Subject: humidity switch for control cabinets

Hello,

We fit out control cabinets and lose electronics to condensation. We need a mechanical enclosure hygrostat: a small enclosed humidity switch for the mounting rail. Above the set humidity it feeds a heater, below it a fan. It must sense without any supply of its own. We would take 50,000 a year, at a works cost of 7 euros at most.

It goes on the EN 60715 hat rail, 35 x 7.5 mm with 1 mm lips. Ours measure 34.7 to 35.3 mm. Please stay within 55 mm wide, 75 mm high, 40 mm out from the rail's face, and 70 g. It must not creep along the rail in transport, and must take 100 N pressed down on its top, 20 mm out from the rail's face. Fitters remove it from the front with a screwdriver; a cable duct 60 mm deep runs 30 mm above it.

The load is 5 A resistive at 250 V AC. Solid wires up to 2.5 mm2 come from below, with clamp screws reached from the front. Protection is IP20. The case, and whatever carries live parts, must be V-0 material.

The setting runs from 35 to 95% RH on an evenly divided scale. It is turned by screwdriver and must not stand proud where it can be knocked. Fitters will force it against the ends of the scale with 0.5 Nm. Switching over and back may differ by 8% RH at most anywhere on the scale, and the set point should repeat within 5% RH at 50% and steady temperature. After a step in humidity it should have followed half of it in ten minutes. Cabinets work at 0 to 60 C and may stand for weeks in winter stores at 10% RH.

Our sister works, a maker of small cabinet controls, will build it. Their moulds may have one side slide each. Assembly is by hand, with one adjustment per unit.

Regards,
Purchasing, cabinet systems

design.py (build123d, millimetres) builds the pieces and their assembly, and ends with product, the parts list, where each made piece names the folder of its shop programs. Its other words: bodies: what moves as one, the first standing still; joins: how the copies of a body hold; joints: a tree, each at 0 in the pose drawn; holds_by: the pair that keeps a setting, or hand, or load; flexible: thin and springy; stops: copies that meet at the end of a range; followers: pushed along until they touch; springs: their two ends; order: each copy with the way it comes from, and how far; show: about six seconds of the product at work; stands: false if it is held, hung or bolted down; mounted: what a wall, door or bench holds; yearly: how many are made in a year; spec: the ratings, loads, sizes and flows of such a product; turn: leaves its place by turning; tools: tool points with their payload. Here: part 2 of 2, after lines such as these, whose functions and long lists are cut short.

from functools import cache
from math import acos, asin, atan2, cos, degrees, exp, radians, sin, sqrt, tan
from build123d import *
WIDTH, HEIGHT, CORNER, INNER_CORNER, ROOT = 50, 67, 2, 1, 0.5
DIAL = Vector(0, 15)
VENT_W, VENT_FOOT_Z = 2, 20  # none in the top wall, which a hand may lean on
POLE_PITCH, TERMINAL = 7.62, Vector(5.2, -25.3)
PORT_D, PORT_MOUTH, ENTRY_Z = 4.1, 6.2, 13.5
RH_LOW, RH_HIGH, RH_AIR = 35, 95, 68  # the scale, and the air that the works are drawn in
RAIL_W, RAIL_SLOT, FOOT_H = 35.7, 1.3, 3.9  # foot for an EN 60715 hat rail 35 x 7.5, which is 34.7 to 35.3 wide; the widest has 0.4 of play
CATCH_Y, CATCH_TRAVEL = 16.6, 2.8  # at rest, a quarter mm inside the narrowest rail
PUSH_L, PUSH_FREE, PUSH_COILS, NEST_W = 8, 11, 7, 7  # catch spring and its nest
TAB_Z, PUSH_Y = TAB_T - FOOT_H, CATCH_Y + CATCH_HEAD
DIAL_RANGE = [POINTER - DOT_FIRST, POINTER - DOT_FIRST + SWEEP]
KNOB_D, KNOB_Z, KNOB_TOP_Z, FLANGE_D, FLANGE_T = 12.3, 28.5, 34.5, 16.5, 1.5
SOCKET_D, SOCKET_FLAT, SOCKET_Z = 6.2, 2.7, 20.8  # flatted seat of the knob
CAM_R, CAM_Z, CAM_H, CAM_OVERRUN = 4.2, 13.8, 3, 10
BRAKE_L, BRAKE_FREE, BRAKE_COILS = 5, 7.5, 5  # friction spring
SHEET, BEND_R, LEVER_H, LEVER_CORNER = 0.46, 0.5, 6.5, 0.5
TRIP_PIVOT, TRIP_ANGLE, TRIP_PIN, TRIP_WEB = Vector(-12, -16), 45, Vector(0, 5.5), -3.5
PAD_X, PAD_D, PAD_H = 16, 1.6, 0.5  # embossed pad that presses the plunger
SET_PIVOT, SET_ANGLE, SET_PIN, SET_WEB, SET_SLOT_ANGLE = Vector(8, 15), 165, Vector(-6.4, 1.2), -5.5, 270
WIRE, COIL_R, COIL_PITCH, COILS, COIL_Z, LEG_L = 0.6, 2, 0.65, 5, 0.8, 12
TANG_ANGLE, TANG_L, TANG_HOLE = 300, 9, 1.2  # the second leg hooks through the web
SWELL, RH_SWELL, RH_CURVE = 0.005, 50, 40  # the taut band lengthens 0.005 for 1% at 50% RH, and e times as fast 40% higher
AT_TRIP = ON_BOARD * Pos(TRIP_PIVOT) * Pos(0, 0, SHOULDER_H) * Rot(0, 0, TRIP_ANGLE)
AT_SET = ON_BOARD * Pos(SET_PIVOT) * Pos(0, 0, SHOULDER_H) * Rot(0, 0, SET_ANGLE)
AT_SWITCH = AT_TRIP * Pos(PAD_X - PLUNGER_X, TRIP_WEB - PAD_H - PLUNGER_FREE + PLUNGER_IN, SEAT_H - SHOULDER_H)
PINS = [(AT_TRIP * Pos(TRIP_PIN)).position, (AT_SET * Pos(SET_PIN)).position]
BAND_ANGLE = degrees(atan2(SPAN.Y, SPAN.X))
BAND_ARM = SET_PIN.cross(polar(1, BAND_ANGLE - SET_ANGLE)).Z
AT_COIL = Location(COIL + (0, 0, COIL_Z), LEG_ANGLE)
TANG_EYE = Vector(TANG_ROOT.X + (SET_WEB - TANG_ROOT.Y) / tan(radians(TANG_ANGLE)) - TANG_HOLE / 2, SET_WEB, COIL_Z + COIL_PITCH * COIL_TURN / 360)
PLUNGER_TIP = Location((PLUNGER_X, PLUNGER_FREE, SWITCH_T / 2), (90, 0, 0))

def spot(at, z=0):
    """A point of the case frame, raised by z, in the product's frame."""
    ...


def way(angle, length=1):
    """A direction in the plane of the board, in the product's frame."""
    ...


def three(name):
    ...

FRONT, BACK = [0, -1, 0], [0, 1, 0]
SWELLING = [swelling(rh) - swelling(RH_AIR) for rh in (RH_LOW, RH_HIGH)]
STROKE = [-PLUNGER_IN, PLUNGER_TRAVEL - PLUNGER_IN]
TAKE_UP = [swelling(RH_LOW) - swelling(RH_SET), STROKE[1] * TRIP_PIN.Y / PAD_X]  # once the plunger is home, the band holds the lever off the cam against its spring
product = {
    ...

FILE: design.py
    "joints": [
        {"name": "dial", "type": "hinge", "on": "case", "moves": "knob", "at": spot(DIAL, CAM_Z + CAM_H), "axis": BACK, "range": DIAL_RANGE, "holds_by": ["Cam shaft-1", "Spindle-1"]},
        {"name": "setting", "type": "hinge", "on": "case", "moves": "setting lever", "at": spot(AT_SET.position), "axis": FRONT, "range": [degrees(travel / BAND_ARM) for travel in TAKE_UP]},
        {"name": "take-up", "type": "slide", "on": "case", "moves": "band anchor", "at": spot(PINS[1], LEVER_H / 2), "axis": way(SET_ANGLE + degrees(atan2(SET_PIN.Y, SET_PIN.X)) + 90),
         "range": [travel * SET_PIN.length / BAND_ARM for travel in TAKE_UP]},
        {"name": "humidity", "type": "slide", "on": "band anchor", "moves": "band", "at": spot(PINS[1], LEVER_H / 2), "axis": way(BAND_ANGLE, -1), "range": SWELLING, "holds_by": "load"},
        {"name": "trip", "type": "hinge", "on": "case", "moves": "switch lever", "at": spot(AT_TRIP.position), "axis": FRONT, "range": [degrees(-travel / PAD_X) for travel in reversed(STROKE)]},
        {"name": "plunger", "type": "slide", "on": "case", "moves": "plunger", "at": spot((AT_SWITCH * PLUNGER_TIP).position), "axis": way(TRIP_ANGLE - 90), "range": STROKE},
        {"name": "rail catch", "type": "slide", "on": "case", "moves": "catch", "at": spot(Vector(0, PUSH_Y)), "axis": way(90), "range": [0, CATCH_TRAVEL]},
    ],
    "stops": [
        *[{"joint": "dial", "at": end, "between": ["Knob-1", "Cover-1"]} for end in DIAL_RANGE],
        *[{"joint": "rail catch", "at": end, "between": ["Rail catch-1", "Base-1"]} for end in (0, CATCH_TRAVEL)],
    ],
    "followers": [  # the follower spring holds the screw on the cam, the microswitch's own spring the rest; in air far damper than set the band hangs slack instead
        {"joint": "setting", "between": ["Calibration screw-1", "Cam shaft-1"], "toward": 1},
        {"joint": "take-up", "between": ["Band pin-2", "Setting lever-1"], "toward": -1},
        {"joint": "trip", "between": ["Switch lever-1", "Band pin-1"], "toward": 1},
        {"joint": "plunger", "between": ["Microswitch plunger-1", "Switch lever-1"], "toward": -1},
    ],
    "springs": [
        {"copy": "Friction spring-1", "from": ["case", spot(DIAL, SOCKET_Z + BRAKE_L)], "to": ["knob", spot(DIAL, SOCKET_Z)]},
        {"copy": "Follower spring-1", "from": ["case", spot((AT_SET * AT_COIL * Pos(LEG_L, -COIL_R)).position)], "to": ["setting lever", spot((AT_SET * Pos(TANG_EYE)).position)]},
        {"copy": "Catch spring-1", "from": ["case", spot(Vector(0, PUSH_Y + PUSH_L))], "to": ["catch", spot(Vector(0, PUSH_Y))]},
    ],
    "order": [
        {"group": "works", "steps": [
            {"put": ["Circuit board-1"]},
            {"put": ["Pivot post-1", "Pivot post-2", "Spindle-1", "Stop post-1", "Switch seat-1"], "from": FRONT, "travel": 10},
            {"put": ["Microswitch case-1", "Microswitch plunger-1", *three("Microswitch terminal")], "from": FRONT, "travel": 20},
            {"put": ["Terminal block housing-1", *three("Terminal block clamp"), *three("Terminal block screw")], "from": FRONT, "travel": 20},
            {"put": ["Switch lever-1"], "from": FRONT, "travel": 20},
            {"group": "sensor", "steps": [
                {"put": ["Sensing band-1"]},
                {"put": ["Band pin-1", "Band pin-2"], "from": FRONT, "travel": 10}]},
            {"put": ["@sensor"], "path": [way(TRIP_ANGLE, -15), way(TRIP_ANGLE + 90, 8), [0, -25, 0]]},
            {"group": "setter", "steps": [  # the spring goes in slack; a slave pin keeps its coil in line until the post pushes it out
                {"put": ["Setting lever-1"]},
                {"put": ["Follower spring-1"], "from": way(SET_ANGLE + TANG_ANGLE, -1), "travel": 15}]},
            {"put": ["@setter"], "turn": {"at": spot(SET_PIVOT), "axis": BACK, "angle": 35}, "from": FRONT, "travel": 20},  # it swings in and picks up the band's pin
            {"put": ["Retaining clip-1", "Retaining clip-2"], "path": [[-3, 0, 0], [0, -15, 0]]},
            {"put": ["Cam shaft-1"], "from": FRONT, "travel": 20},
            {"put": ["Friction spring-1"], "from": FRONT, "travel": 15},
            {"put": ["Retaining clip-3"], "path": [[-4, 0, 0], [0, -10, 0]]},
            {"put": ["Knob-1"], "from": FRONT, "travel": 15},
            {"put": ["Calibration screw-1"], "from": way(SET_ANGLE - 90), "travel": 15}]},
        {"put": ["Base-1"]},
        {"put": ["Catch spring-1"], "from": BACK, "travel": 10},
        {"put": ["Rail catch-1"], "path": [way(270, 12), [0, 10, 0]]},
        {"put": ["@works"], "from": FRONT, "travel": 15},
        {"put": ["Cover-1"], "from": FRONT, "travel": 40},
    ],
    "show": [
        {"move": {"dial": DIAL_RANGE[0]}, "seconds": 1.3},
        {"move": {"dial": DIAL_RANGE[1]}, "seconds": 1.7},
        {"move": {"dial": 0}, "seconds": 0.8},
        {"move": {"humidity": SWELLING[1]}, "seconds": 0.8},
        {"move": {"humidity": SWELLING[0]}, "seconds": 1},
        {"move": {"humidity": 0, "rail catch": CATCH_TRAVEL}, "seconds": 0.5},
        {"move": {"rail catch": 0}, "seconds": 0.3},
    ],
    "stands": False,
    "mounted": ["Base-1"],
    "spec": {"size": [WIDTH, KNOB_TOP_Z + FOOT_H, HEIGHT], "grams": 56, "mates": [["Base-1", "DIN foot", spot(Vector()), BACK]],
             "swap": {"pull": FRONT, "grip": "Cover-1", "release": "rail catch", "live": False, "tools": True},  # a screwdriver in the tab's eye draws the catch back
             "volts": 250, "amps": 5, "hz": 50, "ka": 1, "bil_kv": 4, "watts_lost": 0.5, "ip": 20,  # behind the cabinet's 6 A fuse; all insulated, so no earth
             "loads": [{"joint": "dial", "newton_metres": 0.5},  # a screwdriver against the stops
                       {"on": "Cover-1", "newtons": 100, "way": way(270), "at": spot(Vector(0, HEIGHT / 2), VENT_FOOT_Z)},  # a hand leans on it
                       {"on": "Terminal block clamp-2", "newtons": 50, "way": way(270), "at": spot(TERMINAL, ENTRY_Z)}],  # pull on a wire, IEC 60999
             "work": [{"drive": "dial", "by": "finger", "out": "plunger", "travel": SWELL * (RH_HIGH - RH_LOW) * PAD_X / TRIP_PIN.Y, "newtons": 0.5}]},  # the fingers hold a screwdriver
}
